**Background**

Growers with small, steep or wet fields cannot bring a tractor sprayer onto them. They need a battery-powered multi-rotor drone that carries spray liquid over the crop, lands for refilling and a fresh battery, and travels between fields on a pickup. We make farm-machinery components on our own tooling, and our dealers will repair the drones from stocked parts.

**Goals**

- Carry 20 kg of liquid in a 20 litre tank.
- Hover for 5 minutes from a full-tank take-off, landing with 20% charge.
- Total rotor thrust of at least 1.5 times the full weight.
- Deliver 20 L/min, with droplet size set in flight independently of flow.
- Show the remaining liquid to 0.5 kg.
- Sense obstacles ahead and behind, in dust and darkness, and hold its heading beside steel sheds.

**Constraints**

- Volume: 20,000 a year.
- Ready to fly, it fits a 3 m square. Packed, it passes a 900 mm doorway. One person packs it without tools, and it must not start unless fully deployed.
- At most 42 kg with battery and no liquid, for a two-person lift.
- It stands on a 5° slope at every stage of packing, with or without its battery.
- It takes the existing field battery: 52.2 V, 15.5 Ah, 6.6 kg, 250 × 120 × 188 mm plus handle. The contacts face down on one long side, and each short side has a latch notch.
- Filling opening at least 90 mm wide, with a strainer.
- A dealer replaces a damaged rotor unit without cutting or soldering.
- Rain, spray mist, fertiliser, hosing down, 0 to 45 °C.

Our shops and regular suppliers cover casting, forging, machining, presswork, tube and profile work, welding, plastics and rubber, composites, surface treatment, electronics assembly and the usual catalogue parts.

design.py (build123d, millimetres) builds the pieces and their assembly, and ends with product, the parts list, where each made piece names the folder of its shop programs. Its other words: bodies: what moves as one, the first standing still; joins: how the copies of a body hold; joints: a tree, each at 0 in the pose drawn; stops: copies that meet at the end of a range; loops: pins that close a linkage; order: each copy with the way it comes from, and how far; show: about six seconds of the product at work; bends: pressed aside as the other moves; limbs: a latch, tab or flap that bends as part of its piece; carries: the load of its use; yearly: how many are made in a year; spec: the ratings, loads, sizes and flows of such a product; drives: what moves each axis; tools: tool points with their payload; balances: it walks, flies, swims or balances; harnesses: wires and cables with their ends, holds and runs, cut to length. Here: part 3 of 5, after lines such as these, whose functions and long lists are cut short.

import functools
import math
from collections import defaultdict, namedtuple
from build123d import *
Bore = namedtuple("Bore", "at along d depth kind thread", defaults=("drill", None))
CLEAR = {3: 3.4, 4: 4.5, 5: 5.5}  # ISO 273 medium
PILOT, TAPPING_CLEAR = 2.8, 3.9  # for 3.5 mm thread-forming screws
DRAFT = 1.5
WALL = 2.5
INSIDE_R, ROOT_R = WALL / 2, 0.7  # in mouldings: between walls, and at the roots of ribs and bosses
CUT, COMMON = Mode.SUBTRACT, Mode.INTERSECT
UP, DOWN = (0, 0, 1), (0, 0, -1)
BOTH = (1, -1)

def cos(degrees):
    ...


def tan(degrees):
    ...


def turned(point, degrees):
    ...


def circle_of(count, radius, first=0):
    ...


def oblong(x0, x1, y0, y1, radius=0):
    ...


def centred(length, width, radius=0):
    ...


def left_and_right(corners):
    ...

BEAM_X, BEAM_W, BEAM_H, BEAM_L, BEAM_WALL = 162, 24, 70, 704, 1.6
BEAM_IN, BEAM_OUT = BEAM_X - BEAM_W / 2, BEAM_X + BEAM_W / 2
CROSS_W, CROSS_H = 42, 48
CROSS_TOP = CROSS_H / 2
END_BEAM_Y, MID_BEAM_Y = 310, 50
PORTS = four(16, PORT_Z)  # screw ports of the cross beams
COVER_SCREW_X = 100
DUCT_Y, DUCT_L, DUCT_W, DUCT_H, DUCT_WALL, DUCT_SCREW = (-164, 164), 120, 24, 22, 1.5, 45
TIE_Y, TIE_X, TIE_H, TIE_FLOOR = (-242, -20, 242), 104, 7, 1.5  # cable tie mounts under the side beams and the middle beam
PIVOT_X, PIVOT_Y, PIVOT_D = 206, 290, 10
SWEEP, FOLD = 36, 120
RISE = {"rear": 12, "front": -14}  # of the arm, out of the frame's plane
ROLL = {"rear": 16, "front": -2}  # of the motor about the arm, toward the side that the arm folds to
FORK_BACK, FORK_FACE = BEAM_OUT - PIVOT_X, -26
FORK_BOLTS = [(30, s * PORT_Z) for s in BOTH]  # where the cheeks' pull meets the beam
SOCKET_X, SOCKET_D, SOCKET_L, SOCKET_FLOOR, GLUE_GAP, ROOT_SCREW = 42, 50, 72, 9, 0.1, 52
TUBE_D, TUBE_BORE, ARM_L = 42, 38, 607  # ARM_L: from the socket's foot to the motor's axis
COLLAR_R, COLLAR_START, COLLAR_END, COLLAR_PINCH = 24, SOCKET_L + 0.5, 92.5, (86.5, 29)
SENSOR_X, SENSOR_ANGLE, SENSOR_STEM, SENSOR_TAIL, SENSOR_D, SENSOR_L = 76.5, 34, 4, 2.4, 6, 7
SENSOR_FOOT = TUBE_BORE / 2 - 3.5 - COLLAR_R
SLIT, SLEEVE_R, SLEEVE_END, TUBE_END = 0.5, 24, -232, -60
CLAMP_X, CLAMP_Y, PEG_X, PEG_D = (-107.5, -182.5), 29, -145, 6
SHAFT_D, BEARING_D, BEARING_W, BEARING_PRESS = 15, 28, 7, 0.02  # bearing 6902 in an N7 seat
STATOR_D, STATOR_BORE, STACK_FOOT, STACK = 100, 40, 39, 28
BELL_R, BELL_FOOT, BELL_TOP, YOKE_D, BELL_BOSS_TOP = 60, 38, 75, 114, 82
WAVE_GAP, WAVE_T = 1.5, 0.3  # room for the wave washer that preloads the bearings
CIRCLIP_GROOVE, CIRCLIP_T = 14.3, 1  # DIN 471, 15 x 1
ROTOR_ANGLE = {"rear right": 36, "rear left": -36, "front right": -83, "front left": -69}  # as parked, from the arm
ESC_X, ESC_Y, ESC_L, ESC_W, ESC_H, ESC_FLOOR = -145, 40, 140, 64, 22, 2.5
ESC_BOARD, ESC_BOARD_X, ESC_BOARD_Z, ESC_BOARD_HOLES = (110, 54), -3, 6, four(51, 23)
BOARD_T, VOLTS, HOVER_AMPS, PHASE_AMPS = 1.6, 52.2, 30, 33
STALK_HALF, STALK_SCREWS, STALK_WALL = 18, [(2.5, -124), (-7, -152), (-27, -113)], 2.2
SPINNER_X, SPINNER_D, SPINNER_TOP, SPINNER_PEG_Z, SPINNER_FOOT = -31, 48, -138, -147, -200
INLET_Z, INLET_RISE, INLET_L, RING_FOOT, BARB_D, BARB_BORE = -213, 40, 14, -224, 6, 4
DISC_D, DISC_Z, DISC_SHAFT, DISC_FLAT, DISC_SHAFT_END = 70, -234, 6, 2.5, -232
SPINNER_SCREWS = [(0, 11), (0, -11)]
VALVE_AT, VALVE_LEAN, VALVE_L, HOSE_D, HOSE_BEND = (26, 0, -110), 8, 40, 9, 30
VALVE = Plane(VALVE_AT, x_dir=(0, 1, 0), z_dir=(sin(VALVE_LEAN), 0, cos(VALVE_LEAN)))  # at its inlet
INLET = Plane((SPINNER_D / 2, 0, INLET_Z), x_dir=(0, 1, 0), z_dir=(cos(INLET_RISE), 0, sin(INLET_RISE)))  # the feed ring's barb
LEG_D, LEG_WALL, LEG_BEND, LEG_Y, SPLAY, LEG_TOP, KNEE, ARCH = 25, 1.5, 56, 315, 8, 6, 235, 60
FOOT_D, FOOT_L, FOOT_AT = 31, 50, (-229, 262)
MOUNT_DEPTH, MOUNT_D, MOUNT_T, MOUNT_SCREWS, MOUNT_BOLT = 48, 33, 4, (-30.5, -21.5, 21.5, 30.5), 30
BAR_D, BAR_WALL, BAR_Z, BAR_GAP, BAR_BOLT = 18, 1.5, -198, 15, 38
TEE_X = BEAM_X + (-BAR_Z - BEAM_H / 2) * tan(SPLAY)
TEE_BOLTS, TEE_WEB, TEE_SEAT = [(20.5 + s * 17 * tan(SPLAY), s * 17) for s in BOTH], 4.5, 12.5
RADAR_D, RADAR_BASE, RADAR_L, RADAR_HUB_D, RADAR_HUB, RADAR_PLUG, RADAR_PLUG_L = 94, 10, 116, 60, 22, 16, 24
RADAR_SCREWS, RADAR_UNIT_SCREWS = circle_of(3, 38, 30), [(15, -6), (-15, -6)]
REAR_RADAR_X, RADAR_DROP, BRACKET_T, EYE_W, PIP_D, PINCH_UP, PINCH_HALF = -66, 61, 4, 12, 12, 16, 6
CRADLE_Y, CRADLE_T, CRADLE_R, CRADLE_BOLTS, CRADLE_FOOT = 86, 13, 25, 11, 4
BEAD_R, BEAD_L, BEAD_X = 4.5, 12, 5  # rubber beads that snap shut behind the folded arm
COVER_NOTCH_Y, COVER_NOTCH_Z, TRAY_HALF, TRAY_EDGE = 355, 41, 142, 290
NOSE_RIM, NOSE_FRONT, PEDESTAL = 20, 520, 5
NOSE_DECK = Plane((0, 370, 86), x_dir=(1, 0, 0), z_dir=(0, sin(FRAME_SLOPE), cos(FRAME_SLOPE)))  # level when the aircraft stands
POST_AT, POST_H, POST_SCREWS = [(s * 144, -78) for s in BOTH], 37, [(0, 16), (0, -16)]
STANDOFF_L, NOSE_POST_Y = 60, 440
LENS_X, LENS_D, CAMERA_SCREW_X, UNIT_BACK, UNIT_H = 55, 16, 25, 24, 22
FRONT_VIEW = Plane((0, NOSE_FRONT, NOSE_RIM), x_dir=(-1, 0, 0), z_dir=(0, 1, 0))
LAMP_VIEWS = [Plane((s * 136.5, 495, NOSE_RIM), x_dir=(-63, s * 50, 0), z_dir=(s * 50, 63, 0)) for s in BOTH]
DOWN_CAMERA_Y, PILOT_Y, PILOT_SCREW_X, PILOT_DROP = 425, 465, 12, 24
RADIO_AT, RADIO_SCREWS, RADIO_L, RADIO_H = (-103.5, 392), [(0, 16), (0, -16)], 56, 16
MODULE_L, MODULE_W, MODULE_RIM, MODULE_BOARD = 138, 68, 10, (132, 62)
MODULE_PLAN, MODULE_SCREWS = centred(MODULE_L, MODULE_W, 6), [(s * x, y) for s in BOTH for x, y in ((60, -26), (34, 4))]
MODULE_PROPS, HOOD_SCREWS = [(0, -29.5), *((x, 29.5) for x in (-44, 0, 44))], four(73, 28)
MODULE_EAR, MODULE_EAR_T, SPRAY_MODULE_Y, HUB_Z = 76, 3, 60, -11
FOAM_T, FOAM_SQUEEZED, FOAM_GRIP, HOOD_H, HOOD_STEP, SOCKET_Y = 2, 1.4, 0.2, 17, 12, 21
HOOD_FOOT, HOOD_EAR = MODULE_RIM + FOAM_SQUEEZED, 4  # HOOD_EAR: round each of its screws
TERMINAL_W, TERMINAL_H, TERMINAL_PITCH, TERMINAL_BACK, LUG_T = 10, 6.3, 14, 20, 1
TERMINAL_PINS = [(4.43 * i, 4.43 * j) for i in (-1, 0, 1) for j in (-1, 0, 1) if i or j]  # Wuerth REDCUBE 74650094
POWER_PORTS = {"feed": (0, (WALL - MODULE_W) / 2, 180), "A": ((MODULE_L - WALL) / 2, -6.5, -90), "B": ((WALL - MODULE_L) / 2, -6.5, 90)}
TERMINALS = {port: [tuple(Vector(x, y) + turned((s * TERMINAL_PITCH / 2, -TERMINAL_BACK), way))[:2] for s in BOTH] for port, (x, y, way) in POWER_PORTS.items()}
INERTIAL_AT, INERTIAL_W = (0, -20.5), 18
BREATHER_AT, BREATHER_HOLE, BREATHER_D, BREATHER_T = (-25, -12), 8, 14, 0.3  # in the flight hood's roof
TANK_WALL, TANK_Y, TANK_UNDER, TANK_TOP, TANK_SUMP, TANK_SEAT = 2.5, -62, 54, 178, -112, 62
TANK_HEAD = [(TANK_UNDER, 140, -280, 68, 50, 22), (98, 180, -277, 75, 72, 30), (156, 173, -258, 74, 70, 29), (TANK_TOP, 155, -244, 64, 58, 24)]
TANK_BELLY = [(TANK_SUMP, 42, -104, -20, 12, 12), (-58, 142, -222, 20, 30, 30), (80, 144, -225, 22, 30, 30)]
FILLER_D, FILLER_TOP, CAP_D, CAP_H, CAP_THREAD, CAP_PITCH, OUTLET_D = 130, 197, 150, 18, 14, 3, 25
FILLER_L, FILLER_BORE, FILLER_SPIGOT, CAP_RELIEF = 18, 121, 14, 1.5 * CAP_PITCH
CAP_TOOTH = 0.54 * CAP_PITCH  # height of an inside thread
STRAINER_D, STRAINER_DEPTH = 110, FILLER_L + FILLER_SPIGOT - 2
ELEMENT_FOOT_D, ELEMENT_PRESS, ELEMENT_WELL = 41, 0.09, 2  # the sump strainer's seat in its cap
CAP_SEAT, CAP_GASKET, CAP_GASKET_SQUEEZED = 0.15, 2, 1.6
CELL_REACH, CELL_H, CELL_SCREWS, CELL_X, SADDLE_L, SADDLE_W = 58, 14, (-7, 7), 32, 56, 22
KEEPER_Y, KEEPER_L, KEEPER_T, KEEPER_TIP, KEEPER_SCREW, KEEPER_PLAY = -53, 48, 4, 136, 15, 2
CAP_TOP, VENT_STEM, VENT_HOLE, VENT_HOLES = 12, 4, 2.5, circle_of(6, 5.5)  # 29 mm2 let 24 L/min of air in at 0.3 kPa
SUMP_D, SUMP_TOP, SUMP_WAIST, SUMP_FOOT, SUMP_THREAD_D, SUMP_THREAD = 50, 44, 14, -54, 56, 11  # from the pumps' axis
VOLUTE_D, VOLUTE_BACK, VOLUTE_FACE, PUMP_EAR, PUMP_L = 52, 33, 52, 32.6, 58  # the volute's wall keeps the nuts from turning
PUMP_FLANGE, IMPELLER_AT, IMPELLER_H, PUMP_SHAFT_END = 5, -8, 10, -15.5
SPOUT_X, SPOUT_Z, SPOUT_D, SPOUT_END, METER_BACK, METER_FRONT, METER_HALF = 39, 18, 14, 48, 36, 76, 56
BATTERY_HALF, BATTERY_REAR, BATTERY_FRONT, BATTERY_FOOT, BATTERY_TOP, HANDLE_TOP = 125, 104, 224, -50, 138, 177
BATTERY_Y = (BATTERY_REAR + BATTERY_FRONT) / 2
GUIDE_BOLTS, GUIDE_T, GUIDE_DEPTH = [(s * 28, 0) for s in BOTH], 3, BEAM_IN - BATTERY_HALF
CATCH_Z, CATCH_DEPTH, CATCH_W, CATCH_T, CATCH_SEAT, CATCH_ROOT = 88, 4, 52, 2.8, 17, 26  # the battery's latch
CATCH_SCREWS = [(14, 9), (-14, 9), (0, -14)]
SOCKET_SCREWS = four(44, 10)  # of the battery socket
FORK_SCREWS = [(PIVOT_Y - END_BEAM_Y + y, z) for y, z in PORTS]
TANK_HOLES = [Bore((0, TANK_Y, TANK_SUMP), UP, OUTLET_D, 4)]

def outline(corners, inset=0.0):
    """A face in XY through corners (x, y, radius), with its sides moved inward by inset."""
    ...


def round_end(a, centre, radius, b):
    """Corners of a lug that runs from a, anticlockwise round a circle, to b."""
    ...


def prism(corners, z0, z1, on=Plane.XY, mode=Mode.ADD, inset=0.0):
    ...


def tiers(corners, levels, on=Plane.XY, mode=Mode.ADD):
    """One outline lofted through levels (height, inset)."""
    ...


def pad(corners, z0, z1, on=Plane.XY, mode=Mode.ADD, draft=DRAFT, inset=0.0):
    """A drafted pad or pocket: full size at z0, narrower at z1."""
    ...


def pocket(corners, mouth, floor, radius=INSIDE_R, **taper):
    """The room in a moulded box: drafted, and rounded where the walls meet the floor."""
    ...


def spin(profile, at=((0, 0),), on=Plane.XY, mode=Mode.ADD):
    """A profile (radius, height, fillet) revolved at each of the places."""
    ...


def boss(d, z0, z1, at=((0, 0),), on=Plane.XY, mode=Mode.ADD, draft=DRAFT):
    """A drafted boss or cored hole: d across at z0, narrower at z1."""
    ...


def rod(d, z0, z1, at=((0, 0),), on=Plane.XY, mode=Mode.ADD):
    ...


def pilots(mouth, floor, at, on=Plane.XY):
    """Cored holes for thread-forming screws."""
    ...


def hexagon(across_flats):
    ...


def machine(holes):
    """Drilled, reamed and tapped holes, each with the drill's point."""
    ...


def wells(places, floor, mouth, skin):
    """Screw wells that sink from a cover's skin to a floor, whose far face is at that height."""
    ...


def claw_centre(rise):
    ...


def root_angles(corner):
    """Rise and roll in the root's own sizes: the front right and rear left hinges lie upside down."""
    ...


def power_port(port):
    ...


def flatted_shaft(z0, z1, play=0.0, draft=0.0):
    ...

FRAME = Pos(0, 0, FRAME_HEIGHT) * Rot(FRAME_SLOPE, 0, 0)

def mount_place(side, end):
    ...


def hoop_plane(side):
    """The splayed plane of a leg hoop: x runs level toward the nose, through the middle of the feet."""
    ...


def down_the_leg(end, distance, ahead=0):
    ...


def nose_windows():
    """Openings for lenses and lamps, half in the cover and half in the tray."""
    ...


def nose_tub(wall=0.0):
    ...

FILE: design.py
def nose_tray_notch():
    with BuildPart() as notch:
        prism([(200, -CROSS_TOP), (COVER_NOTCH_Y, -CROSS_TOP), (COVER_NOTCH_Y + 2, 30), (200, 30)], -220, 220, Plane.YZ)
        prism(left_and_right([(220, 200), (220, COVER_NOTCH_Y), (TRAY_HALF, COVER_NOTCH_Y), (TRAY_HALF, TRAY_EDGE, 3)]), -CROSS_TOP - WALL, -CROSS_TOP)
    return notch.part


UNIT_WELLS = [tuple(view.from_local_coords((x, 0, -UNIT_BACK)))[:2] for view, xs in
              ((FRONT_VIEW, (CAMERA_SCREW_X, -CAMERA_SCREW_X)), *((view, (0,)) for view in LAMP_VIEWS)) for x in xs]


def make_nose_tray():
    screws = [(s * x, y) for s in BOTH for x, y in ((COVER_SCREW_X, END_BEAM_Y), (COVER_SCREW_X, NOSE_POST_Y), (CAMERA_SCREW_X, DOWN_CAMERA_Y), (PILOT_SCREW_X, PILOT_Y))]
    screws += [(RADIO_AT[0] + x, RADIO_AT[1] + y) for x, y in RADIO_SCREWS]
    with BuildPart() as tray:
        add(nose_tub())
        for room in (nose_tub(WALL), nose_tray_notch(), nose_windows()):
            add(room, mode=CUT)
        wells(UNIT_WELLS, NOSE_RIM - UNIT_H / 2, -30, nose_tub(WALL / 2))
        for x in (-125, -82, 82, 125):
            pad(oblong(x - 0.9, x + 0.9, 333, 462, 0.7), -CROSS_TOP - 0.5, -CROSS_TOP + 8, draft=1)
            fillet(tray.edges(Select.NEW), ROOT_R)
        rod(CLEAR[4], -30, -CROSS_TOP, screws, mode=CUT)
        rod(LENS_D + 0.4, -30, -CROSS_TOP, [(s * LENS_X, DOWN_CAMERA_Y) for s in BOTH], mode=CUT)
        rod(12, -30, -CROSS_TOP, [(0, PILOT_Y)], mode=CUT)
    return tray.part


# ================================================================ Tank and pumps
def tank_block(levels, radius):
    """A faceted body through the levels, with its edges rounded; its sides fall away from the mould's parting."""
    sections = []
    for z, half, rear, front, across, along in levels:
        side = lambda y: half - abs(y - TANK_Y) * tan(DRAFT if y < TANK_Y else 6)
        ratio = levels[0][4] / levels[0][5]
        corners = [(side(rear + along) - along * ratio, rear), (side(rear + along), rear + along), (half, TANK_Y),
                   (side(front - along), front - along), (side(front - along) - along, front)]
        sections.append(Plane.XY.offset(z) * outline(left_and_right(corners)))
    block = Solid.make_loft([s.outer_wire() for s in sections], ruled=True)
    kernel = Solid.make_box(800, 800, 800, Plane((-400, -400, -400)))
    for face in block.faces():
        kernel = kernel.split(Plane(face.center(), z_dir=face.normal_at()).offset(-radius), Keep.BOTTOM)
    return kernel.offset_3d(None, radius, kind=Kind.ARC)


def tank_body():
    seats = [(0, CELL_REACH - END_BEAM_Y, -1), *((s * (CELL_X + CELL_REACH), MID_BEAM_Y, 1) for s in BOTH)]
    back = Plane((0, -267.5, 127), x_dir=(1, 0, 0), z_dir=(0, -58, 19))
    floor, ledge = KEEPER_TIP - KEEPER_PLAY, -BEAM_H / 2 - KEEPER_T - KEEPER_PLAY
    with BuildPart() as body:
        add(tank_block(TANK_HEAD, 16))
        prism(left_and_right([(78, TANK_TOP - 6, 10), (125, TANK_TOP + 8, 1)]), -100, 300, Plane.XZ, CUT)  # channel between the shoulders
        tiers(centred(130, 52, 16), [(3, 0), (-3, 12)], back, CUT)  # hand grip
        add(tank_block(TANK_BELLY, 16))
        fillet(body.edges(Select.NEW), 5)
        rod(FILLER_D, TANK_TOP - 20, FILLER_TOP - FILLER_L, [(0, TANK_Y)])
        fillet(body.edges(Select.NEW).filter_by(GeomType.CIRCLE).sort_by(Axis.Z)[0], 4)
        for x, y, out in seats:  # recesses for the saddles
            recess = oblong(x - SADDLE_L / 2 - 2, x + SADDLE_L / 2 + 2, y - out * (SADDLE_W / 2 + 1), y + out * 60, 4)
            tiers(recess, [(TANK_UNDER - 1, TANK_UNDER - 1 - TANK_SEAT), (TANK_SEAT, 0)], mode=CUT)
        for s in BOTH:
            prism([(s * 150, ledge), (s * floor, ledge, 1.5), (s * floor, -BEAM_H / 2 + 3, 3), (s * 150, -BEAM_H / 2 + 19)], -100, 300, Plane.XZ, CUT)  # keeper's groove
            tiers(oblong(s * 68, s * 108, -300, -238, 12), [(TANK_UNDER - 1, 0), (TANK_UNDER + 6, 10)], mode=CUT)  # scallop under the tail
    return body.part


def make_tank():
    with BuildPart() as tank:
        add(tank_body())
        offset(amount=-TANK_WALL, openings=tank.faces().sort_by(Axis.Z)[-1])
        machine(TANK_HOLES)
    return tank.part


def make_tank_keeper():
    """Screwed under the side beam, it reaches into the tank's groove. It stands clear, so that the load cells weigh truly,
    and stops the tank long before it leaves its saddles."""
    with BuildPart() as keeper:
        pad(oblong(KEEPER_TIP - BEAM_X, BEAM_W / 2, -KEEPER_L / 2, KEEPER_L / 2, 4), 0, -KEEPER_T)
        rod(CLEAR[4], 0, -KEEPER_T, [(0, s * KEEPER_SCREW) for s in BOTH], mode=CUT)
    return keeper.part


def make_filler_neck(machined=True):
    """Spin-welded on the tank. Its thread and those of both caps are cut after moulding"""
    r, bore, stock, foot = FILLER_D / 2, FILLER_BORE / 2, 0 if machined else 0.2, -FILLER_L - FILLER_SPIGOT
    spigot = r - TANK_WALL - 0.2
    with BuildPart() as neck:
        spin([(bore, 0), (r - 1, 0), (r + stock, -1 - stock), (r + 2 * stock, -FILLER_L), (spigot, -FILLER_L), (spigot - 0.2, foot),
              (STRAINER_D / 2 + 0.5, foot), (STRAINER_D / 2 + 0.6, -STRAINER_DEPTH), (bore - 0.35, -STRAINER_DEPTH)])
    return neck.part


CAP_POCKET = [(13, 0, 3), (54, -17, 5), (54, 17, 5)]


def cap_body(wall=0.0):
    """From the face that bears on the gasket. Four pockets leave a cross to turn it by."""
    r = CAP_D / 2 - wall
    with BuildPart() as body:
        spin([(0, 4 - CAP_H - wall), (r, 4 - CAP_H - wall), (r - 0.6, 4 - wall, 3.5 - wall), (r - 16, CAP_TOP - wall, 10), (0, CAP_TOP - wall)])
        for angle in range(45, 360, 90):
            tiers(CAP_POCKET, [(13, -wall), (3.5 - wall, 1.2 - wall)], Plane.XY.rotated((0, 0, angle)), CUT)
    return body.part


def cap_thread(d, depth, way):
    """An inside thread that opens that way along z from its floor, where it has a relief."""
    rod(d, 0, way * depth, mode=CUT)
    rod(d + 0.2, 0, way * CAP_RELIEF, mode=CUT)


def make_tank_cap(machined=True):
    r = FILLER_D / 2
    with BuildPart() as cap:
        add(cap_body())
        add(cap_body(WALL), mode=CUT)
        spin([(r - CAP_TOOTH + 0.1, -CAP_THREAD), (r + 2.7, -CAP_THREAD), (r + 2.9, 5.5), (r - CAP_TOOTH - 0.1, 7.5)])
        spin([(r - 4.6, CAP_SEAT), (r - 3, CAP_SEAT), (r - 2.9, 8), (r - 4.7, 8.3)])  # presses the gasket on the neck
        if machined:
            cap_thread(FILLER_D, CAP_THREAD, -1)
        boss(3.2, 4 - CAP_H, 0, circle_of(36, CAP_D / 2 - 0.6, 5), draft=2.5)  # grip ribs
        rod(VENT_STEM, 0, CAP_TOP, mode=CUT)
        rod(VENT_HOLE, 0, CAP_TOP, VENT_HOLES, mode=CUT)
    return cap.part


def ring(bore, d, thickness):
    with BuildPart() as part:
        spin(oblong(bore / 2, d / 2, 0, thickness))
    return part.part


CAP_GASKET_RING, FILTER_GASKET_RING = (FILLER_D - 10, FILLER_D - 0.4), (SUMP_D - 6, SUMP_THREAD_D - 0.4)


def make_cap_gasket():
    return ring(*CAP_GASKET_RING, CAP_GASKET)


def make_filter_gasket():
    return ring(*FILTER_GASKET_RING, CAP_GASKET)


SADDLE_H = TANK_SEAT - CROSS_TOP - CELL_H


def make_tank_saddle():
    wall = 3
    with BuildPart() as saddle:
        pad(centred(SADDLE_L, SADDLE_W, 4), SADDLE_H, 0)
        add(pocket(centred(SADDLE_L - 2 * wall, SADDLE_W - 2 * wall, 2.5), SADDLE_H, wall, radius=wall / 2), mode=CUT)
        rod(CLEAR[4], 0, wall, mode=CUT)
    return saddle.part


def sump_core(way):
    """The upper (1) or lower (-1) half of the sump's bore. The strainer seats on the ledge between them."""
    with BuildPart() as core:
        end = SUMP_TOP if way > 0 else SUMP_FOOT
        waist = [(14.8, SUMP_WAIST), (15, SUMP_WAIST + WALL), (21.35, SUMP_WAIST + WALL)] if way > 0 else [(21.35, SUMP_WAIST)]
        spin([(0, SUMP_WAIST), *waist, (22, end), (0, end)], on=Plane.XY.rotated((0, 0, -90)))
    return core.part


def volute_core(side):
    r = VOLUTE_D / 2
    with BuildPart() as core:
        spin([(radius, side * x) for radius, x in ((0, 15), (8.8, 15), (9, VOLUTE_BACK), (r - 0.2, VOLUTE_BACK), (r, VOLUTE_FACE - 1), (r + 0.5, VOLUTE_FACE), (0, VOLUTE_FACE))], on=Plane.YZ)
    return core.part

def make_pump_housing():
    """The sump and both volutes in one moulding, welded under the tank."""
    r, ahead = VOLUTE_D / 2 + 3, Plane((0, 0, 0), x_dir=(-1, 0, 0), z_dir=(0, 1, 0))
    spouts = [(s * SPOUT_X, SPOUT_Z) for s in BOTH]
    with BuildPart() as flanges:
        for s in BOTH:
            for t in BOTH:
                pad(oblong(s * (VOLUTE_FACE - PUMP_FLANGE), s * (VOLUTE_FACE + 2), -45, 45), 0, t * 25, Plane.XZ, draft=0.6)
        ears = [corner for t in BOTH for corner in round_end((t * 20, t * 20), (0, t * PUMP_EAR), 5.5, (-t * 20, t * 20))]
        prism(ears, -VOLUTE_FACE, VOLUTE_FACE, Plane.YZ, COMMON)
    with BuildPart() as housing:
        spin([(0, SUMP_FOOT), (SUMP_THREAD_D / 2, SUMP_FOOT), (SUMP_THREAD_D / 2, SUMP_FOOT + SUMP_THREAD + 1), (SUMP_D / 2, SUMP_FOOT + SUMP_THREAD + 6, 4),
              (SUMP_D / 2, SUMP_TOP - 4), (30, SUMP_TOP - 3), (30, SUMP_TOP), (0, SUMP_TOP)])
        for s in BOTH:
            spin([(radius, s * x) for radius, x in ((0, 15), (12, 15), (12, VOLUTE_BACK - 3.6), (r, VOLUTE_BACK - 2.6), (r, VOLUTE_FACE), (0, VOLUTE_FACE))], on=Plane.YZ)
        add(flanges.part)
        boss(SPOUT_D + 0.8, 0, SPOUT_END, spouts, ahead, draft=0.6)
        boss(8, 22, METER_BACK, [(0, SPOUT_Z)], ahead)
        for s in BOTH:
            add([sump_core(s), volute_core(s)], mode=CUT)
        boss(9.5, SPOUT_END, 0, spouts, ahead, CUT, draft=0.6)
        pilots(METER_BACK, METER_BACK - 11, [(0, SPOUT_Z)], ahead)
        for s in BOTH:
            rod(CLEAR[4], s * (VOLUTE_FACE - PUMP_FLANGE), s * VOLUTE_FACE, [(0, t * PUMP_EAR) for t in BOTH], Plane.YZ, CUT)
    return housing.part


FILTER_CAP_H = SUMP_THREAD + CAP_GASKET_SQUEEZED


def make_filter_cap(machined=True):
    r, well = SUMP_THREAD_D / 2, (ELEMENT_FOOT_D - ELEMENT_PRESS) / 2
    with BuildPart() as cap:
        spin([(0, -3 - ELEMENT_WELL), (well + 1, -3 - ELEMENT_WELL), (well + 3, -3), (r + 2.6, -3, 1.5), (r + 2.9, FILTER_CAP_H),
              (r - CAP_TOOTH + 0.1, FILTER_CAP_H), (r - CAP_TOOTH - 0.03, 0), (well, 0), (well, -ELEMENT_WELL), (0, -ELEMENT_WELL)])
        boss(2.4, FILTER_CAP_H, -1, circle_of(12, r + 2.6, 15))
        if machined:
            cap_thread(SUMP_THREAD_D, FILTER_CAP_H, 1)
    return cap.part


def make_impeller():
    with BuildPart() as impeller:
        spin([(0, 0), (22, 0), (21.9, 2), (5.4, 2, 1), (5.2, IMPELLER_H, 2), (0, IMPELLER_H)])
        for angle in range(0, 360, 60):
            pad([(8, -0.8), (21.4, -0.8), (21.4, 0.8), (8, 0.8)], 2, 9.5, Plane.XY.rotated((0, 0, angle + 15)), draft=1)
        add(flatted_shaft(0, IMPELLER_H - 2, 0.3, 0.6), mode=CUT)
        rod(CLEAR[3], 0, IMPELLER_H, mode=CUT)
    return impeller.part


GUIDE_HALF = (BATTERY_FRONT - BATTERY_REAR) / 2 + 0.1


def make_battery_guide():
    """A pocket on the side beam's inner face: the pack slides down freely between its cheeks onto its ledge."""
    half, foot, cheek, draft = GUIDE_HALF, BATTERY_FOOT + 0.25, GUIDE_DEPTH + 18, 0.6
    way = left_and_right([(half, foot, 2), (half, 28, 5), (half + 2.4, 40, 2)])
    with BuildPart() as guide:
        pad(left_and_right([(half + 3.2, foot - 3.5, 3), (half + 3.2, 34)]), 0, cheek, draft=draft)
        add(pocket(way, cheek, GUIDE_T, GUIDE_T / 2, draft=draft, inset=-cheek * tan(draft)), mode=CUT)
        for s in BOTH:
            pad(oblong(s * 42 - 1.1, s * 42 + 1.1, foot - 2, 30, 0.9), 1, GUIDE_DEPTH - 0.4, draft=0.6)
            fillet(guide.edges(Select.NEW).sort_by(Axis.Z)[:-1], ROOT_R)
        boss(8, 1, CATCH_SEAT, CATCH_SCREWS, draft=1)
        fillet(guide.edges(Select.NEW), ROOT_R)
        pilots(CATCH_SEAT, GUIDE_T, CATCH_SCREWS)
        rod(CLEAR[4], 0, GUIDE_T, GUIDE_BOLTS, mode=CUT)
    return guide.part


CATCH_FACE = GUIDE_DEPTH - 0.05
CATCH_HOLES = [Bore((*at, CATCH_SEAT + CATCH_T), DOWN, TAPPING_CLEAR, CATCH_T + 1) for at in CATCH_SCREWS]


def make_battery_latch(machined=True):
    """A leaf on one guide. Its undercut hook snaps into the pack's notch and draws in under load; a finger frees it with about 7 N."""
    back, tip, foot = CATCH_FACE - CATCH_T, GUIDE_DEPTH + CATCH_DEPTH, CATCH_SEAT + CATCH_T
    side = [(-21, CATCH_SEAT, 1), (-21, foot, 1), (CATCH_ROOT - 11, foot, 4), (CATCH_ROOT - 1, CATCH_FACE, 7),
            (CATCH_Z, CATCH_FACE, 0.5), (CATCH_Z - 0.6, tip), (CATCH_Z + 1, tip), (CATCH_Z + 11, CATCH_FACE),
            (CATCH_Z + 24, 11, 3), (CATCH_Z + 38, 11, 1), (CATCH_Z + 38, 11 - CATCH_T, 1), (CATCH_Z + 22.8, 11 - CATCH_T, 6),
            (CATCH_Z + 9.8, back), (CATCH_Z + 3.5, back + 2.8, 1), (CATCH_Z + 2.5, back, 1), (CATCH_ROOT, back, 4), (CATCH_ROOT - 10, CATCH_SEAT, 7)]
    with BuildPart() as latch:
        for s in BOTH:
            pad(side, 0, s * CATCH_W / 2, Plane.YZ, draft=0.5)
        machine(CATCH_HOLES * machined)
    return latch.part


# ================================================================ Bought parts
def make_cap_screw(d, length):
    head, key = {3: (5.5, 2.5), 4: (7, 3), 5: (8.5, 4)}[d]  # ISO 4762
    with BuildPart() as screw:
        spin([(0, -length), (0.38 * d, -length), (d / 2, 0.12 * d - length), (d / 2, 0), (head / 2, 0), (head / 2, 0.9 * d), (0.45 * head, d), (0, d)])
        prism(hexagon(key), 0.45 * d, d, mode=CUT)
    return screw.part


def make_button_screw(d, length):
    with BuildPart() as screw:  # ISO 7380
        spin([(0, -length), (0.38 * d, -length), (d / 2, 0.12 * d - length), (d / 2, 0), (0.95 * d, 0), (0.95 * d, 0.1 * d), (0.75 * d, 0.36 * d), (0.42 * d, 0.55 * d), (0, 0.55 * d)])
        prism(hexagon({3: 2, 4: 2.5}[d]), 0.2 * d, d, mode=CUT)
    return screw.part


def make_tapping_screw(d, length):
    with BuildPart() as screw:
        spin([(0, -length), (0.1 * d, -length), (d / 2, 0.8 * d - length), (d / 2, 0), (3.3, 0), (3.3, 1.7), (2.25, 2.9), (0, 2.9)])
        for size in ((3.4, 0.9), (0.9, 3.4)):
            prism(centred(*size), 1.4, 3, mode=CUT)
    return screw.part


def make_lock_nut(d):
    flats, body, high = {4: (7, 3.2, 5), 5: (8, 4.7, 6.2), 8: (13, 6.8, 9.2)}[d]  # ISO 10511
    with BuildPart() as nut:
        prism(hexagon(flats), 0, body)
        boss(0.94 * flats, body, high, draft=18)
        rod(d, 0, high, mode=CUT)
    return nut.part


def make_jam_nut():
    with BuildPart() as nut:  # ISO 4032 M4
        prism(hexagon(7), 0, 3.2)
        rod(4, 0, 3.2, mode=CUT)
    return nut.part


def make_standoff(d, length):
    with BuildPart() as standoff:
        prism(hexagon({3: 5.5, 4: 7}[d]), 0, length)
        rod(d, -2 * d, 0)
        rod(d, length - 2 * d - 1, length, mode=CUT)
    return standoff.part


def make_circlip():
    r = CIRCLIP_GROOVE / 2
    with BuildPart() as clip:
        rod(2 * r + 3.5, 0, CIRCLIP_T, [(0, 0.45)])
        prism(oblong(-5, 5, -r - 2.8, -4, 1.5), 0, CIRCLIP_T)
        rod(2 * r, 0, CIRCLIP_T, mode=CUT)
        prism(oblong(-1.65, 1.65, -12, 0), 0, CIRCLIP_T, mode=CUT)
        rod(1.7, 0, CIRCLIP_T, [(s * 3.3, -8.3) for s in BOTH], mode=CUT)
    return clip.part


def make_wave_washer():
    """Drawn 0.2 higher than it sits."""
    wave = [(x, (WAVE_GAP + 0.2 - WAVE_T) * (1 + cos(x * 40)) / 2) for x in (1.5 * k for k in range(-7, 8))]
    with BuildPart() as washer:
        prism(wave + [(x, z + WAVE_T) for x, z in reversed(wave)], -11, 11, Plane.XZ)
        spin(oblong(SHAFT_D / 2 + 0.15, 9.6, -1, 3), mode=COMMON)
    return washer.part


WINDING_FOOT = STACK_FOOT - 4


def make_stator():
    """36 wound teeth on a spoked core."""
    top = STACK_FOOT + STACK
    teeth = [turned(p, 10 * k) for k in range(36) for p in ((47.5, -3.4), (STATOR_D / 2 - 0.1, -3.4), (STATOR_D / 2 - 0.1, 3.4), (47.5, 3.4))]
    with BuildPart() as stator:
        prism(teeth, STACK_FOOT, top)
        spin(oblong(34.5, 47, WINDING_FOOT, top + 4, 3))
        rod(STATOR_BORE, STACK_FOOT, top, mode=CUT)
        rod(9, STACK_FOOT, top, circle_of(12, 28), mode=CUT)
    return stator.part


def make_magnet_ring():
    """42 magnets in a steel yoke."""
    poles = [turned(p, 360 * k / 42) for k in range(42) for p in ((53.4, -3.2), (STATOR_D / 2 + 0.6, -3.2), (STATOR_D / 2 + 0.6, 3.2), (53.4, 3.2))]
    with BuildPart() as rotor:
        rod(YOKE_D - 0.06, STACK_FOOT, STACK_FOOT + STACK + 1)
        prism(poles, STACK_FOOT, STACK_FOOT + STACK + 1, mode=CUT)
    return rotor.part


def make_arm_tube():
    with BuildPart() as tube:
        spin(oblong(TUBE_BORE / 2, TUBE_D / 2, SOCKET_FLOOR - ARM_L, TUBE_END), on=Plane.YZ)
        rod(PEG_D, -TUBE_D, TUBE_D, [(PEG_X, 0)], mode=CUT)
        rod(4.2, -TUBE_D, TUBE_D, [(ROOT_SCREW - ARM_L, 0)], mode=CUT)
        for s in BOTH:  # for the lock sensor's lead on a right or a left arm; the collar covers both
            rod(8, 0, TUBE_D, [(SENSOR_X - ARM_L, 0)], Plane.XZ.rotated((s * (SENSOR_ANGLE + (ROLL["rear"] - ROLL["front"]) / 2), 0, 0)), CUT)
    return tube.part


def make_arm_sensor():
    """It sees about 25 mT from the shut lever's magnet, and 6 mT with the lever at dead centre."""
    with BuildPart() as sensor:
        rod(SENSOR_TAIL, SENSOR_FOOT, 0)
        rod(SENSOR_STEM + 0.09, TUBE_D / 2 + 0.2 - COLLAR_R, 0)  # ribbed
        rod(SENSOR_D, 0, SENSOR_L)
    return sensor.part


def make_magnet():
    with BuildPart() as magnet:
        rod(4, 0, 2)
    return magnet.part


def make_thermal_pad():
    with BuildPart() as sheet:
        prism(oblong(-22, 26, -19, 19), ESC_FLOOR, ESC_BOARD_Z + 0.5)  # squeezed by the board
    return sheet.part


SPINNER_MOTOR_TOP = SPINNER_FOOT + 30


def make_atomizer_motor():
    with BuildPart() as motor:
        spin([(0, SPINNER_FOOT), (18, SPINNER_FOOT), (18, SPINNER_MOTOR_TOP, 3), (0, SPINNER_MOTOR_TOP)])
        rod(DISC_SHAFT + 0.1, SPINNER_FOOT, SPINNER_FOOT + 20.1, mode=CUT)
        rod(3, SPINNER_FOOT, SPINNER_FOOT + 7, SPINNER_SCREWS, mode=CUT)
    return motor.part


def make_atomizer_shaft():
    with BuildPart() as shaft:
        rod(DISC_SHAFT, DISC_Z + 11, SPINNER_FOOT + 20)
        add(flatted_shaft(DISC_SHAFT_END, DISC_Z + 11))
        rod(3, DISC_SHAFT_END, DISC_SHAFT_END + 8, mode=CUT)
    return shaft.part


def make_drip_valve():
    x, z = STALK_SCREWS[0]
    with BuildPart() as valve:
        spin([(0, 0), (7.5, 0, 1), (7.5, -9), (6.5, -10), (6.5, 10 - VALVE_L), (7.5, 9 - VALVE_L), (7.5, -VALVE_L, 1),
              (BARB_D / 2, -VALVE_L), (BARB_D / 2, -VALVE_L - 7), (BARB_D / 2 + 0.3, -VALVE_L - 7.5), (BARB_D / 2 - 0.2, -VALVE_L - 12), (0, -VALVE_L - 12)], on=VALVE)
        prism(oblong(x - 5, VALVE_AT[0] - 4, z - 7, z + 7, 2), -1.5, 1.5, Plane.XZ)
        rod(TAPPING_CLEAR, -2, 2, [(x, z)], Plane.XZ, CUT)
        rod(BARB_BORE, 0, -VALVE_L - 12, on=VALVE, mode=CUT)
    return valve.part


def make_feed_hose():
    start, end = VALVE.offset(-VALVE_L), INLET.offset(4.5).origin + Vector(SPINNER_X, 0, 0)
    corner = Axis(start.origin, start.z_dir).intersect(Axis(end, INLET.z_dir))
    with BuildPart() as hose:
        with BuildLine() as path:
            FilletPolyline(start.origin, corner, end, radius=HOSE_BEND)
        with BuildSketch(start):
            Circle(HOSE_D / 2)
            Circle(BARB_D / 2 - 0.5, mode=CUT)
        sweep(path=path.line)
    return hose.part


def make_radar_unit():
    floor = WALL - RADAR_HUB
    with BuildPart() as unit:
        spin([(0, floor), (25, floor), (25, 16), (38, 16), (38, 20), (0, 20)])
        rod(12.1, -5.1, 20, mode=CUT)
        rod(12, floor, -RADAR_HUB - 2, [(0, RADAR_PLUG)])
        rod(8, -RADAR_HUB - 2, -RADAR_HUB + 6, [(0, RADAR_PLUG)], mode=CUT)
        rod(4, floor, floor + 8, RADAR_UNIT_SCREWS, mode=CUT)
    return unit.part


def make_radar_array():
    with BuildPart() as array:
        rod(12, -5, 21)
        prism(centred(72, 26, 4), 21, RADAR_L - 10)
    return array.part


def make_radar_plug():
    with BuildPart() as plug:  # M8, IEC 61076-2-104
        spin([(0, -7), (4, -7), (4, 0), (5.5, 0), (5.5, 8), (4.8, 8), (4.8, 17), (3.2, RADAR_PLUG_L), (0, RADAR_PLUG_L)])
    return plug.part


def make_antenna():
    with BuildPart() as antenna:
        spin([(0, -8), (3.2, -8), (3.2, 0), (12, 0), (12, POST_H - 2, 2), (0, POST_H - 2)])
    return antenna.part


def make_radio():
    with BuildPart() as radio:
        prism(centred(36, RADIO_L, 3), 0, RADIO_H)
        spin([(0, RADIO_H), (4.5, RADIO_H), (3.5, RADIO_H + 50, 2), (0, RADIO_H + 50)], [(-10, s * (RADIO_L / 2 - 6)) for s in BOTH])
        rod(6.35, 18, 26, [(RADIO_L / 4, 12)], Plane.YZ)  # SMA socket for the video
        rod(4, 0, 8, RADIO_SCREWS, mode=CUT)
    return radio.part


def make_inertial_unit():
    with BuildPart() as unit:
        prism(centred(INERTIAL_W, INERTIAL_W, 2), 0, 13)
    return unit.part


def make_breather():
    with BuildPart() as patch:
        rod(BREATHER_D, 0, BREATHER_T)
    return patch.part


def make_power_terminal():
    with BuildPart() as terminal:
        prism(centred(TERMINAL_W, TERMINAL_W), 0, TERMINAL_H)
        rod(1.6, -2.5, 0, TERMINAL_PINS)
        rod(4, 0, TERMINAL_H, mode=CUT)
    return terminal.part


def make_tie_mount():
    """The bundle lies along y."""
    with BuildPart() as mount:
        prism(centred(16, 10, 1), 0, TIE_H)
        prism(oblong(-2.6, 2.6, 3.8, 5.6), -8, 8, Plane.YZ, CUT)
        rod(8, TIE_FLOOR, TIE_H, mode=CUT)
        rod(CLEAR[4], 0, TIE_FLOOR, mode=CUT)
    return mount.part


def make_stereo_camera():
    with BuildPart() as camera:
        prism(centred(2 * LENS_X + 24, UNIT_H, 3), -UNIT_BACK - 8, -4)
        spin([(0, -4), (LENS_D / 2, -4), (LENS_D / 2, 1.5), (5.5, 1.5), (5, 0.5), (0, 1)], [(s * LENS_X, 0) for s in BOTH])
        rod(4, -4, -12, [(s * CAMERA_SCREW_X, 0) for s in BOTH], mode=CUT)
        rod(4, UNIT_H / 2, UNIT_H / 2 - 8, [(s * CAMERA_SCREW_X, -UNIT_BACK) for s in BOTH], Plane.XZ, CUT)
    return camera.part


def make_head_lamp():
    with BuildPart() as lamp:
        prism(centred(48, UNIT_H, 3), -UNIT_BACK - 6, -4)
        prism(centred(44, LENS_D, LENS_D / 2), -4, 1)
        boss(13, 1, 2.5, [(s * 12, 0) for s in BOTH], draft=50)
        rod(4, UNIT_H / 2, UNIT_H / 2 - 8, [(0, -UNIT_BACK)], Plane.XZ, CUT)
    return lamp.part


def make_camera_gimbal():
    with BuildPart() as gimbal:
        prism(left_and_right([(12, 0), (12, -PILOT_DROP - 10, 10)]), -24, 24, Plane.YZ)
        prism(oblong(-15.2, 15.2, -20, 20), -8, -50, mode=CUT)
        rod(6.1, -20.1, 20.1, [(0, -PILOT_DROP)], Plane.YZ, CUT)
        rod(4, 0, -7, [(s * PILOT_SCREW_X, 0) for s in BOTH], mode=CUT)
    return gimbal.part


def make_pilot_camera():
    with BuildPart() as camera:
        rod(26, -15, 15, on=Plane.YZ)
        rod(6, -20, 20, on=Plane.YZ)
        spin([(0, 0), (8, 0), (8, -18), (6, -18), (5.5, -17), (0, -17.5)], on=Plane.XZ)
    return camera.part


def make_load_cell():
    with BuildPart() as cell:
        prism([(-14, 0), (14, 0), (14, 2), (CELL_REACH + 10, 2), (CELL_REACH + 10, CELL_H), (16, CELL_H), (14, 10), (-14, 10)], -10, 10, Plane.XZ)
        prism(oblong(22, 42, 5, 11, 3), -10, 10, Plane.XZ, CUT)
        rod(CLEAR[4], 0, CELL_H, [(x, 0) for x in CELL_SCREWS], mode=CUT)
        rod(4, CELL_H, 2, [(CELL_REACH, 0)], mode=CUT)
    return cell.part


def make_filler_strainer():
    r = STRAINER_D / 2
    with BuildPart() as basket:
        spin([(r + 4.5, 0), (r + 4.5, 1), (r - 1, 1), (r - 10, -49), (0, -49), (0, -50), (r - 9, -50), (r, 0)])
        rod(9, -51, -48, [(0, 0), *circle_of(6, 18), *circle_of(12, 36)], mode=CUT)  # windows for the mesh
    return basket.part


def make_sump_strainer():
    """Its upper collar fills the sump's bore, so that all liquid passes the mesh. It comes out with the cap, and stays clear of the ledge by the gasket's thickness."""
    foot, top = ELEMENT_FOOT_D / 2, SUMP_WAIST - SUMP_FOOT
    with BuildPart() as sleeve:
        spin([(15, -ELEMENT_WELL), (foot - 0.3, -ELEMENT_WELL), (foot, 0.3 - ELEMENT_WELL), (foot, 0), (16, 0), (16, top - 2), (21.2, top - 2), (21.2, top), (15, top)])
        for plane in (Plane.XZ, Plane.YZ):
            prism(oblong(-7, 7, 10, top - 10, 3), -17, 17, plane, CUT)  # windows for the mesh
    return sleeve.part


def make_vent_valve():
    """Its umbrella covers the cap's air holes from inside: suction lifts it, and slosh presses it shut."""
    seat, stem = CAP_TOP - WALL, VENT_STEM / 2
    with BuildPart() as valve:
        spin([(0, seat - 2.4), (4, seat - 1.9), (9, seat - 0.5), (9, seat + 0.1), (8, seat + 0.1), (stem, seat - 1.1),
              (stem, CAP_TOP), (stem + 0.7, CAP_TOP), (1, CAP_TOP + 2.5), (0, CAP_TOP + 2.5)])
    return valve.part


def make_pump_motor():
    ears = [(0, s * PUMP_EAR) for s in BOTH]
    with BuildPart() as motor:
        spin([(0, -7), (25.7, -7), (25.7, -5.4), (24.35, -5.4), (24.35, -2.6), (25.7, -2.6), (25.7, 0), (29, 0), (29, 4), (26, 5), (26, PUMP_L, 4), (0, PUMP_L)])
        prism(centred(11, 2 * PUMP_EAR + 11, 5), 0, 4)
        rod(CLEAR[4], 0, 4, ears, mode=CUT)
        rod(24.4, -7, 20.2, mode=CUT)
    return motor.part


def make_pump_rotor():
    with BuildPart() as rotor:
        rod(24, IMPELLER_AT, 20)
        add(flatted_shaft(PUMP_SHAFT_END, IMPELLER_AT))
        rod(3, PUMP_SHAFT_END, PUMP_SHAFT_END + 7, mode=CUT)
    return rotor.part


def make_pump_o_ring():
    with BuildPart() as seal:
        Torus(25.25, 1)
    return seal.part


METER_Y = (METER_BACK + METER_FRONT) / 2 + 6


def make_flow_meter():
    spouts = [(s * SPOUT_X, SPOUT_Z) for s in BOTH]
    with BuildPart() as meter:
        prism(oblong(-METER_HALF, METER_HALF, SPOUT_Z - 14, SPOUT_Z + 14, 5), -METER_BACK, -METER_FRONT, Plane.XZ)
        rod(13, -METER_FRONT, -METER_FRONT - 6, spouts, Plane.XZ)
        rod(13, -METER_HALF - 6, METER_HALF + 6, [(METER_Y, SPOUT_Z)], Plane.YZ)
        boss(SPOUT_D + 1.05, 0, -SPOUT_END, spouts, Plane.XZ, CUT, draft=0.6)  # push-in sockets with their own seals
        rod(7, -SPOUT_END, -METER_FRONT - 6, spouts, Plane.XZ, CUT)
        for s in BOTH:
            rod(6, s * SPOUT_X, s * (METER_HALF + 6), [(METER_Y, SPOUT_Z)], Plane.YZ, CUT)
        rod(TAPPING_CLEAR, -METER_BACK, -METER_FRONT, [(0, SPOUT_Z)], Plane.XZ, CUT)
        rod(9, -METER_BACK - 3, -METER_FRONT, [(0, SPOUT_Z)], Plane.XZ, CUT)
    return meter.part


SOCKET_BACK, SOCKET_HALF = MID_BEAM_Y + CROSS_W / 2, 34
BLADE_BLOCK = oblong(-26, 26, SOCKET_BACK + 13, SOCKET_BACK + 25, 2)


def make_battery():
    plan = oblong(-BATTERY_HALF, BATTERY_HALF, BATTERY_REAR, BATTERY_FRONT, 5)
    with BuildPart() as pack:
        tiers(plan, [(BATTERY_FOOT, 2), (BATTERY_FOOT + 3, 0), (BATTERY_TOP - 8, 0), (BATTERY_TOP, 4)])
        prism(oblong(-45, 45, SOCKET_BACK + 9, BATTERY_REAR + 6, 4), CROSS_TOP + 0.5, BATTERY_TOP - 10)
        tiers(BLADE_BLOCK, [(4, 1.5), (7, 0), (CROSS_TOP + 1, 0)])
        handle = [(66, BATTERY_TOP), (62, HANDLE_TOP, 12), (-62, HANDLE_TOP, 12), (-66, BATTERY_TOP), (-50, BATTERY_TOP), (-48, HANDLE_TOP - 15, 5), (48, HANDLE_TOP - 15, 5), (50, BATTERY_TOP)]
        prism(handle, -BATTERY_Y - 12, 12 - BATTERY_Y, Plane.XZ)
        rod(16, BATTERY_TOP, BATTERY_TOP + 1.5, [(90, BATTERY_Y)])  # power button
        notch = [(0, -0.6), (CATCH_DEPTH + 1, -1.35), (CATCH_DEPTH + 1, 3), (0, 13)]
        for s in BOTH:
            prism([(s * (BATTERY_HALF - x), CATCH_Z + z) for x, z in notch], -BATTERY_Y - CATCH_W / 2 - 2, CATCH_W / 2 + 2 - BATTERY_Y, Plane.XZ, CUT)
    return pack.part


def make_battery_socket():
    with BuildPart() as socket:
        prism(oblong(-SOCKET_HALF, SOCKET_HALF, SOCKET_BACK, BATTERY_REAR - 2, 2), -20, CROSS_TOP)
        prism(centred(102, 34, 4), -SOCKET_BACK, -SOCKET_BACK - 4, Plane.XZ)
        prism(BLADE_BLOCK, 3, CROSS_TOP, mode=CUT, inset=-1)  # its contacts float by more than the guides' play
        rod(CLEAR[4], -SOCKET_BACK, -SOCKET_BACK - 4, SOCKET_SCREWS, Plane.XZ, CUT)
    return socket.part


# ================================================================ Where each copy goes, in the order of assembly
PLACES, BODIES, JOINS, ORDER = defaultdict(list), defaultdict(list, frame=[]), [], []
JOINTS, LOOPS, STOPS, DRIVES, BENDS, LIMBS, BEADS, TIES = [], [], [], [], [], [], {}, {}
# Each screw that goes into a metal thread has a locking patch
FLIP = Rot(180, 0, 0)
CORNERS = list(ROTOR_ANGLE)


def point(place, *at):
    return [round(v, 4) for v in (place * Pos(*at)).position]


def heading(place, *way):
    return [round(v, 6) for v in ((place * Pos(*way)).position - place.position).normalized()]


def facing(at, way, x_dir=None):
    return Plane(at, x_dir=x_dir, z_dir=way).location


def copy(piece, place, body="frame"):
    PLACES[piece].append(place)
    BODIES[body].append(f"{piece}-{len(PLACES[piece])}")
    return BODIES[body][-1]


def put(steps, piece, place, way=UP, travel=40, body="frame", join=None):
    """One copy, which comes in from a way given in its own sizes. join: the copy that it is joined to, and how."""
    name = copy(piece, place, body)
    steps.append({"put": [name], "from": heading(place, *way), "travel": travel})
    if join:
        JOINS.append([name, *join])
    return name


def put_all(steps, piece, places, travel=20, body="frame"):
    """Screws, nuts and the like that all go in along one axis."""
    names = [copy(piece, place, body) for place in places]
    steps.append({"put": names, "from": heading(places[0], *UP), "travel": travel})
    return names


def put_group(steps, name, group, way, travel):
    steps += [{"group": name, "steps": group}, {"put": ["@" + name], "from": way, "travel": travel}]


def bolt_through(steps, length, places, grip):
    put_all(steps, f"Screw M4x{length}", places, length + 2)
    put_all(steps, "Lock nut M4", [place * Pos(0, 0, -grip) * FLIP for place in places], 9)


def hinge(name, on, place, **words):
    JOINTS.append({"name": name, "type": "hinge", "on": on, "moves": name, "at": point(place, 0, 0, 0), "axis": heading(place, *UP), **words})


def limb(name, of, place, box, root, axis, swing):
    LIMBS.append({"name": name, "of": of, "box": box, "at": point(place, *root), "axis": heading(place, *axis), "range": [0, swing]})


def guide_place(side):
    return FRAME * facing((side * BEAM_IN, BATTERY_Y, 0), (-side, 0, 0), (0, -side, 0))


def fork_place(corner):
    end, side = (1 if word in ("front", "right") else -1 for word in corner.split())
    return FRAME * facing((side * PIVOT_X, end * PIVOT_Y, 0), (0, 0, -side * end), (side, 0, 0))


def arm_places(corner):
    """The places of hinge, root, pod (controller at +y) and motor (rotor at +z)."""
    rise, roll, upright = root_angles(corner)
    pivot = fork_place(corner) * Rot(0, 0, -SWEEP)
    root = pivot * Pos(SOCKET_X, 0, 0) * Rot(0, -rise, 0)
    pod = root * Pos(ARM_L, 0, 0) * Rot(roll, 0, 0)
    return pivot, root, pod, pod if upright > 0 else pod * FLIP


def hand_of(corner):
    return "Clockwise" if root_angles(corner)[2] > 0 else "Anticlockwise"


def controller_place(pod):
    return pod * facing((ESC_X, ESC_Y, 0), (0, 1, 0), (1, 0, 0))


def end_beam_place(end):
    return FRAME * Pos(0, end * END_BEAM_Y, 0) * Rot(0, 0, 90 + 90 * end)


def hub_place(end):
    return end_beam_place(end) * facing((0, CROSS_W / 2, HUB_Z), (0, 1, 0), (-1, 0, 0))


REAR_RADAR = facing((FRAME * Pos(REAR_RADAR_X, -LEG_Y, BAR_Z)).position - Vector(0, 0, RADAR_DROP), (1, 0, 0), (0, 1, 0))
FRONT_RADAR = FRAME * NOSE_DECK.offset(PEDESTAL).location
FLIGHT_MODULE, SPRAY_MODULE = FRAME * Pos(0, END_BEAM_Y, CROSS_TOP), FRAME * Pos(0, SPRAY_MODULE_Y, -CROSS_TOP) * FLIP
RADIO = FRAME * Pos(*RADIO_AT, -CROSS_TOP)
PUMPS = FRAME * Pos(0, TANK_Y, TANK_SUMP - SUMP_TOP)
CELLS = [FRAME * Pos(x, y, CROSS_TOP) * Rot(0, 0, angle) for x, y, angle in ((0, -END_BEAM_Y, 90), (CELL_X, MID_BEAM_Y, 0), (-CELL_X, MID_BEAM_Y, 180))]


def fit_frame(steps):
    put(steps, "Side beam", FRAME * Pos(BEAM_X, 0, 0))
    for end in (-1, 1):
        put(steps, "End beam", end_beam_place(end), (end, 0, 0))
    put(steps, "Middle beam", FRAME * Pos(0, MID_BEAM_Y, 0), (-1, 0, 0))
    put(steps, "Side beam", FRAME * Pos(-BEAM_X, 0, 0), (-1, 0, 0))
    for corner in CORNERS:
        place = fork_place(corner)
        fork = put(steps, "Hinge fork", place, (1, 0, 0))
        put_all(steps, "Screw M5x45", [place * facing((FORK_FACE, y, z), (1, 0, 0)) for y, z in FORK_SCREWS], 90)
        put_all(steps, "Screw M5x40", [place * facing((FORK_FACE, y, z), (1, 0, 0)) for y, z in FORK_BOLTS], 90)
        put_all(steps, "Lock nut M5", [place * facing((FORK_BACK - BEAM_W, y, z), (-1, 0, 0)) for y, z in FORK_BOLTS])
    for side in BOTH:
        outside = lambda y, z=0, off=0: FRAME * facing((side * (BEAM_OUT + off), y, z), (side, 0, 0), UP)
        put_all(steps, "Screw M5x40", [outside(MID_BEAM_Y + y, z) for y, z in PORTS], 45)
        for piece, y, end in (("Upper cradle", CRADLE_Y, "rear"), ("Lower cradle", -CRADLE_Y, "front")):
            place = FRAME * facing((side * BEAM_OUT, y, 0), (0, -side, 0), (side, 0, 0))
            claw = put(steps, piece, place, (1, 0, 0))
            BEADS[f"{end} {'right' if side > 0 else 'left'}"] = [
                put(steps, "Cradle bead", place * Pos(*claw_centre(RISE[end])) * Rot(turn, 0, 0) * Pos(BEAD_X, -CRADLE_R - 0.1, 0), (0, 1, 0), 15, join=(claw, "glue")) for turn in (0, 180)]
            bolt_through(steps, 35, [outside(y + s * CRADLE_BOLTS, off=-BEAM_W) * FLIP for s in BOTH], BEAM_W + CRADLE_FOOT - 0.1)
        put(steps, "Battery guide", guide_place(side))
        bolt_through(steps, 35, [outside(BATTERY_Y + y, z) for y, z in GUIDE_BOLTS], BEAM_W + GUIDE_T)
        for y in DUCT_Y:
            duct = FRAME * Pos(side * BEAM_X, y, -BEAM_H / 2)
            put(steps, "Cable duct", duct, DOWN)
            put_all(steps, "Button screw M4x6", [duct * Pos(0, s * DUCT_SCREW, -DUCT_WALL) * FLIP for s in BOTH], 35)
    mounts = {(side, y): FRAME * Pos(side * BEAM_X, y, -BEAM_H / 2) * FLIP for side in BOTH for y in TIE_Y}
    mounts["middle"] = FRAME * Pos(-TIE_X, MID_BEAM_Y, -CROSS_TOP) * FLIP * Rot(0, 0, 90)
    TIES.update(zip(mounts, zip(put_all(steps, "Tie mount", list(mounts.values())), mounts.values())))
    put_all(steps, "Button screw M4x6", [mount * Pos(0, 0, TIE_FLOOR) for mount in mounts.values()])
    place = guide_place(1)
    latch = put(steps, "Battery latch", place)
    put_all(steps, "Tapping screw 3.5x13", [place * Pos(*at, CATCH_SEAT + CATCH_T) for at in CATCH_SCREWS])
    limb("battery latch", latch, place, [(-CATCH_W, CATCH_ROOT + 3, 0), (CATCH_W, CATCH_Z + 40, 40)], (0, CATCH_ROOT + 3, CATCH_FACE - CATCH_T / 2), (-1, 0, 0), 4.5)


def radar_group(place, end):
    steps, scan = [], f"{end} scan"
    base = put(steps, "Radar base", place)
    drive = [copy("Radar unit", place), copy("Radar array", place, scan)]
    steps.append({"put": drive, "from": heading(place, *UP), "travel": 50})
    hinge(scan, "frame", place * Pos(0, 0, RADAR_BASE))
    DRIVES.append({"joint": scan, "by": drive, "rated": 0.02, "peak": 0.04, "speed": 5400, "brake": False})
    put_all(steps, "Screw M4x8", [place * Pos(*at, -RADAR_HUB) * FLIP for at in RADAR_UNIT_SCREWS])
    put(steps, f"{end.capitalize()} radome", place, travel=110, join=(base, "weld"))
    return steps

def fit_landing_gear(steps):
    for side in BOTH:
        for end in BOTH:
            put(steps, "Leg mount", mount_place(side, end), DOWN)
            put_all(steps, "Screw M4x10", [FRAME * Pos(side * BEAM_X, end * LEG_Y + y, -BEAM_H / 2 - MOUNT_T) * FLIP for y in MOUNT_SCREWS], 60)
        place = hoop_plane(side).location
        hoop = put(steps, "Leg hoop", place, tuple(down_the_leg(1, 1) - down_the_leg(1, 0)), 60)
        for end in BOTH:
            seat = MOUNT_D / 2 - 0.35
            bolt_through(steps, 40, [mount_place(side, end) * facing((0, side * end * seat, -MOUNT_BOLT), (0, side * end, 0))], 2 * seat)
        for x in FOOT_AT:
            put(steps, "Foot", place * facing((x, 0, 0), (1, 0, 0), DOWN), (0, -1, 0), join=(hoop, "glue"))
    for end in (-1, 1):
        tee_place = lambda side, hand: FRAME * facing((side * TEE_X, end * LEG_Y, BAR_Z), (0, side * hand, 0), (-side, 0, 0))
        tee_half = lambda side, hand: put(steps, "Right tee half" if hand > 0 else "Left tee half", tee_place(side, hand), travel=25)
        for side in BOTH:
            tee_half(side, -end * side)
        bar = []
        put(bar if end < 0 else steps, "Crossbar", FRAME * Pos(0, end * LEG_Y, BAR_Z), (0, end, 0))
        if end < 0:
            pinch = lambda place: bolt_through(bar, 20, [place * facing((PINCH_HALF - 0.05, RADAR_DROP + PINCH_UP, EYE_W / 2), (1, 0, 0), UP)], 2 * PINCH_HALF - 0.1)
            bracket, stay = REAR_RADAR * Pos(0, 0, -BRACKET_T), REAR_RADAR * Pos(0, 0, RADAR_L)
            put(bar, "Radar bracket", bracket, DOWN, 130, join=("Crossbar-1", "clamp"))
            pinch(bracket)
            put_group(bar, "rear radar", radar_group(REAR_RADAR, "rear"), [1, 0, 0], 40)
            put_all(bar, "Tapping screw 3.5x13", [bracket * Pos(*at) * FLIP for at in RADAR_SCREWS], 35)
            put(bar, "Radar stay", stay, UP, 140, join=("Crossbar-1", "clamp"))
            pinch(stay)
            put(bar, "Radar plug", REAR_RADAR * Pos(0, RADAR_PLUG, -RADAR_HUB - 2) * FLIP)
            put_group(steps, "rear crossbar", bar, heading(FRAME, 0, -1, 0), 80)
        for side in BOTH:
            tee_half(side, end * side)
            place = tee_place(side, end * side)
            bolt_through(steps, 16, [place * Pos(x, end * side * y, TEE_WEB) for x, y in TEE_BOLTS], 2 * TEE_WEB)
            bolt_through(steps, 30, [place * Pos(BAR_BOLT, 0, TEE_SEAT)], 2 * TEE_SEAT)


def wire_seals(steps, place, turn):
    for port in POWER_PORTS:
        steps.append({"put": [copy("Feed wire seal" if port == "feed" else "Arm wire seal", place * power_port(port) * turn)], "from": heading(place, *UP), "travel": 20})


def fit_module(steps, place, module):
    """Base, board and gasket."""
    group, soldered, top, name = [], [], place * Pos(0, 0, MODULE_RIM), f"module {len(PLACES['Module base']) + 1}"
    board = put(soldered, f"{module} board", top * Pos(0, 0, -BOARD_T))
    if module == "Distribution":
        JOINS.extend([terminal, board, "solder"] for terminal in put_all(soldered, "Power terminal", [top * Pos(*at) for pair in TERMINALS.values() for at in pair]))
    if module == "Flight":
        put(soldered, "Inertial unit", top * Pos(*INERTIAL_AT), join=(board, "solder"))
    put(group, "Module base", place)
    put_group(group, f"{name} board", soldered, heading(place, *UP), 20)
    put_all(group, "Screw M3x6", [top * Pos(*at) for at in MODULE_SCREWS], 25)
    put(group, f"{module} gasket", top)
    put_group(steps, name, group, heading(place, *UP), 40)
    put_all(steps, "Screw M4x8", [place * Pos(s * MODULE_EAR, 0, MODULE_EAR_T) for s in BOTH], 35)


def close_module(steps, place, module):
    put(steps, f"{module} hood", place)
    return put_all(steps, "Button screw M3x8", [place * Pos(*at, HOOD_FOOT + WALL) for at in HOOD_SCREWS], 25)[-1]


def close_hub(steps, end):
    """Once the arms hang, their lugs and the feed's are screwed down, and seals and hood go over them."""
    place = hub_place(end)
    put_all(steps, "Button screw M4x6", [place * Pos(*at, MODULE_RIM + TERMINAL_H + LUG_T) for pair in TERMINALS.values() for at in pair])
    wire_seals(steps, place, Location())
    return close_module(steps, place, "Distribution")


def fit_electrics(steps):
    for end in (-1, 1):
        fit_module(steps, hub_place(end), "Distribution")
        wire_seals(steps, hub_place(end), FLIP)
    put(steps, "Battery socket", FRAME, (0, 1, 0))
    put_all(steps, "Screw M4x8", [FRAME * facing((x, SOCKET_BACK + 4, z), (0, 1, 0)) for x, z in SOCKET_SCREWS], 40)
    for place, turn in zip(CELLS, (90, 0, 0)):
        put(steps, "Load cell", place)
        put_all(steps, "Screw M4x16", [place * Pos(x, 0, 10) for x in CELL_SCREWS], 25)
        put(steps, "Tank saddle", place * Pos(CELL_REACH, 0, CELL_H) * Rot(0, 0, turn))
        put(steps, "Screw M4x10", place * Pos(CELL_REACH, 0, CELL_H + 3))
    for place, module in ((FLIGHT_MODULE, "Flight"), (SPRAY_MODULE, "Spray")):
        fit_module(steps, place, module)
        close_module(steps, place, module)
    put(steps, "Breather", FLIGHT_MODULE * Pos(*BREATHER_AT, HOOD_FOOT + HOOD_H), travel=10, join=("Flight hood-1", "glue"))
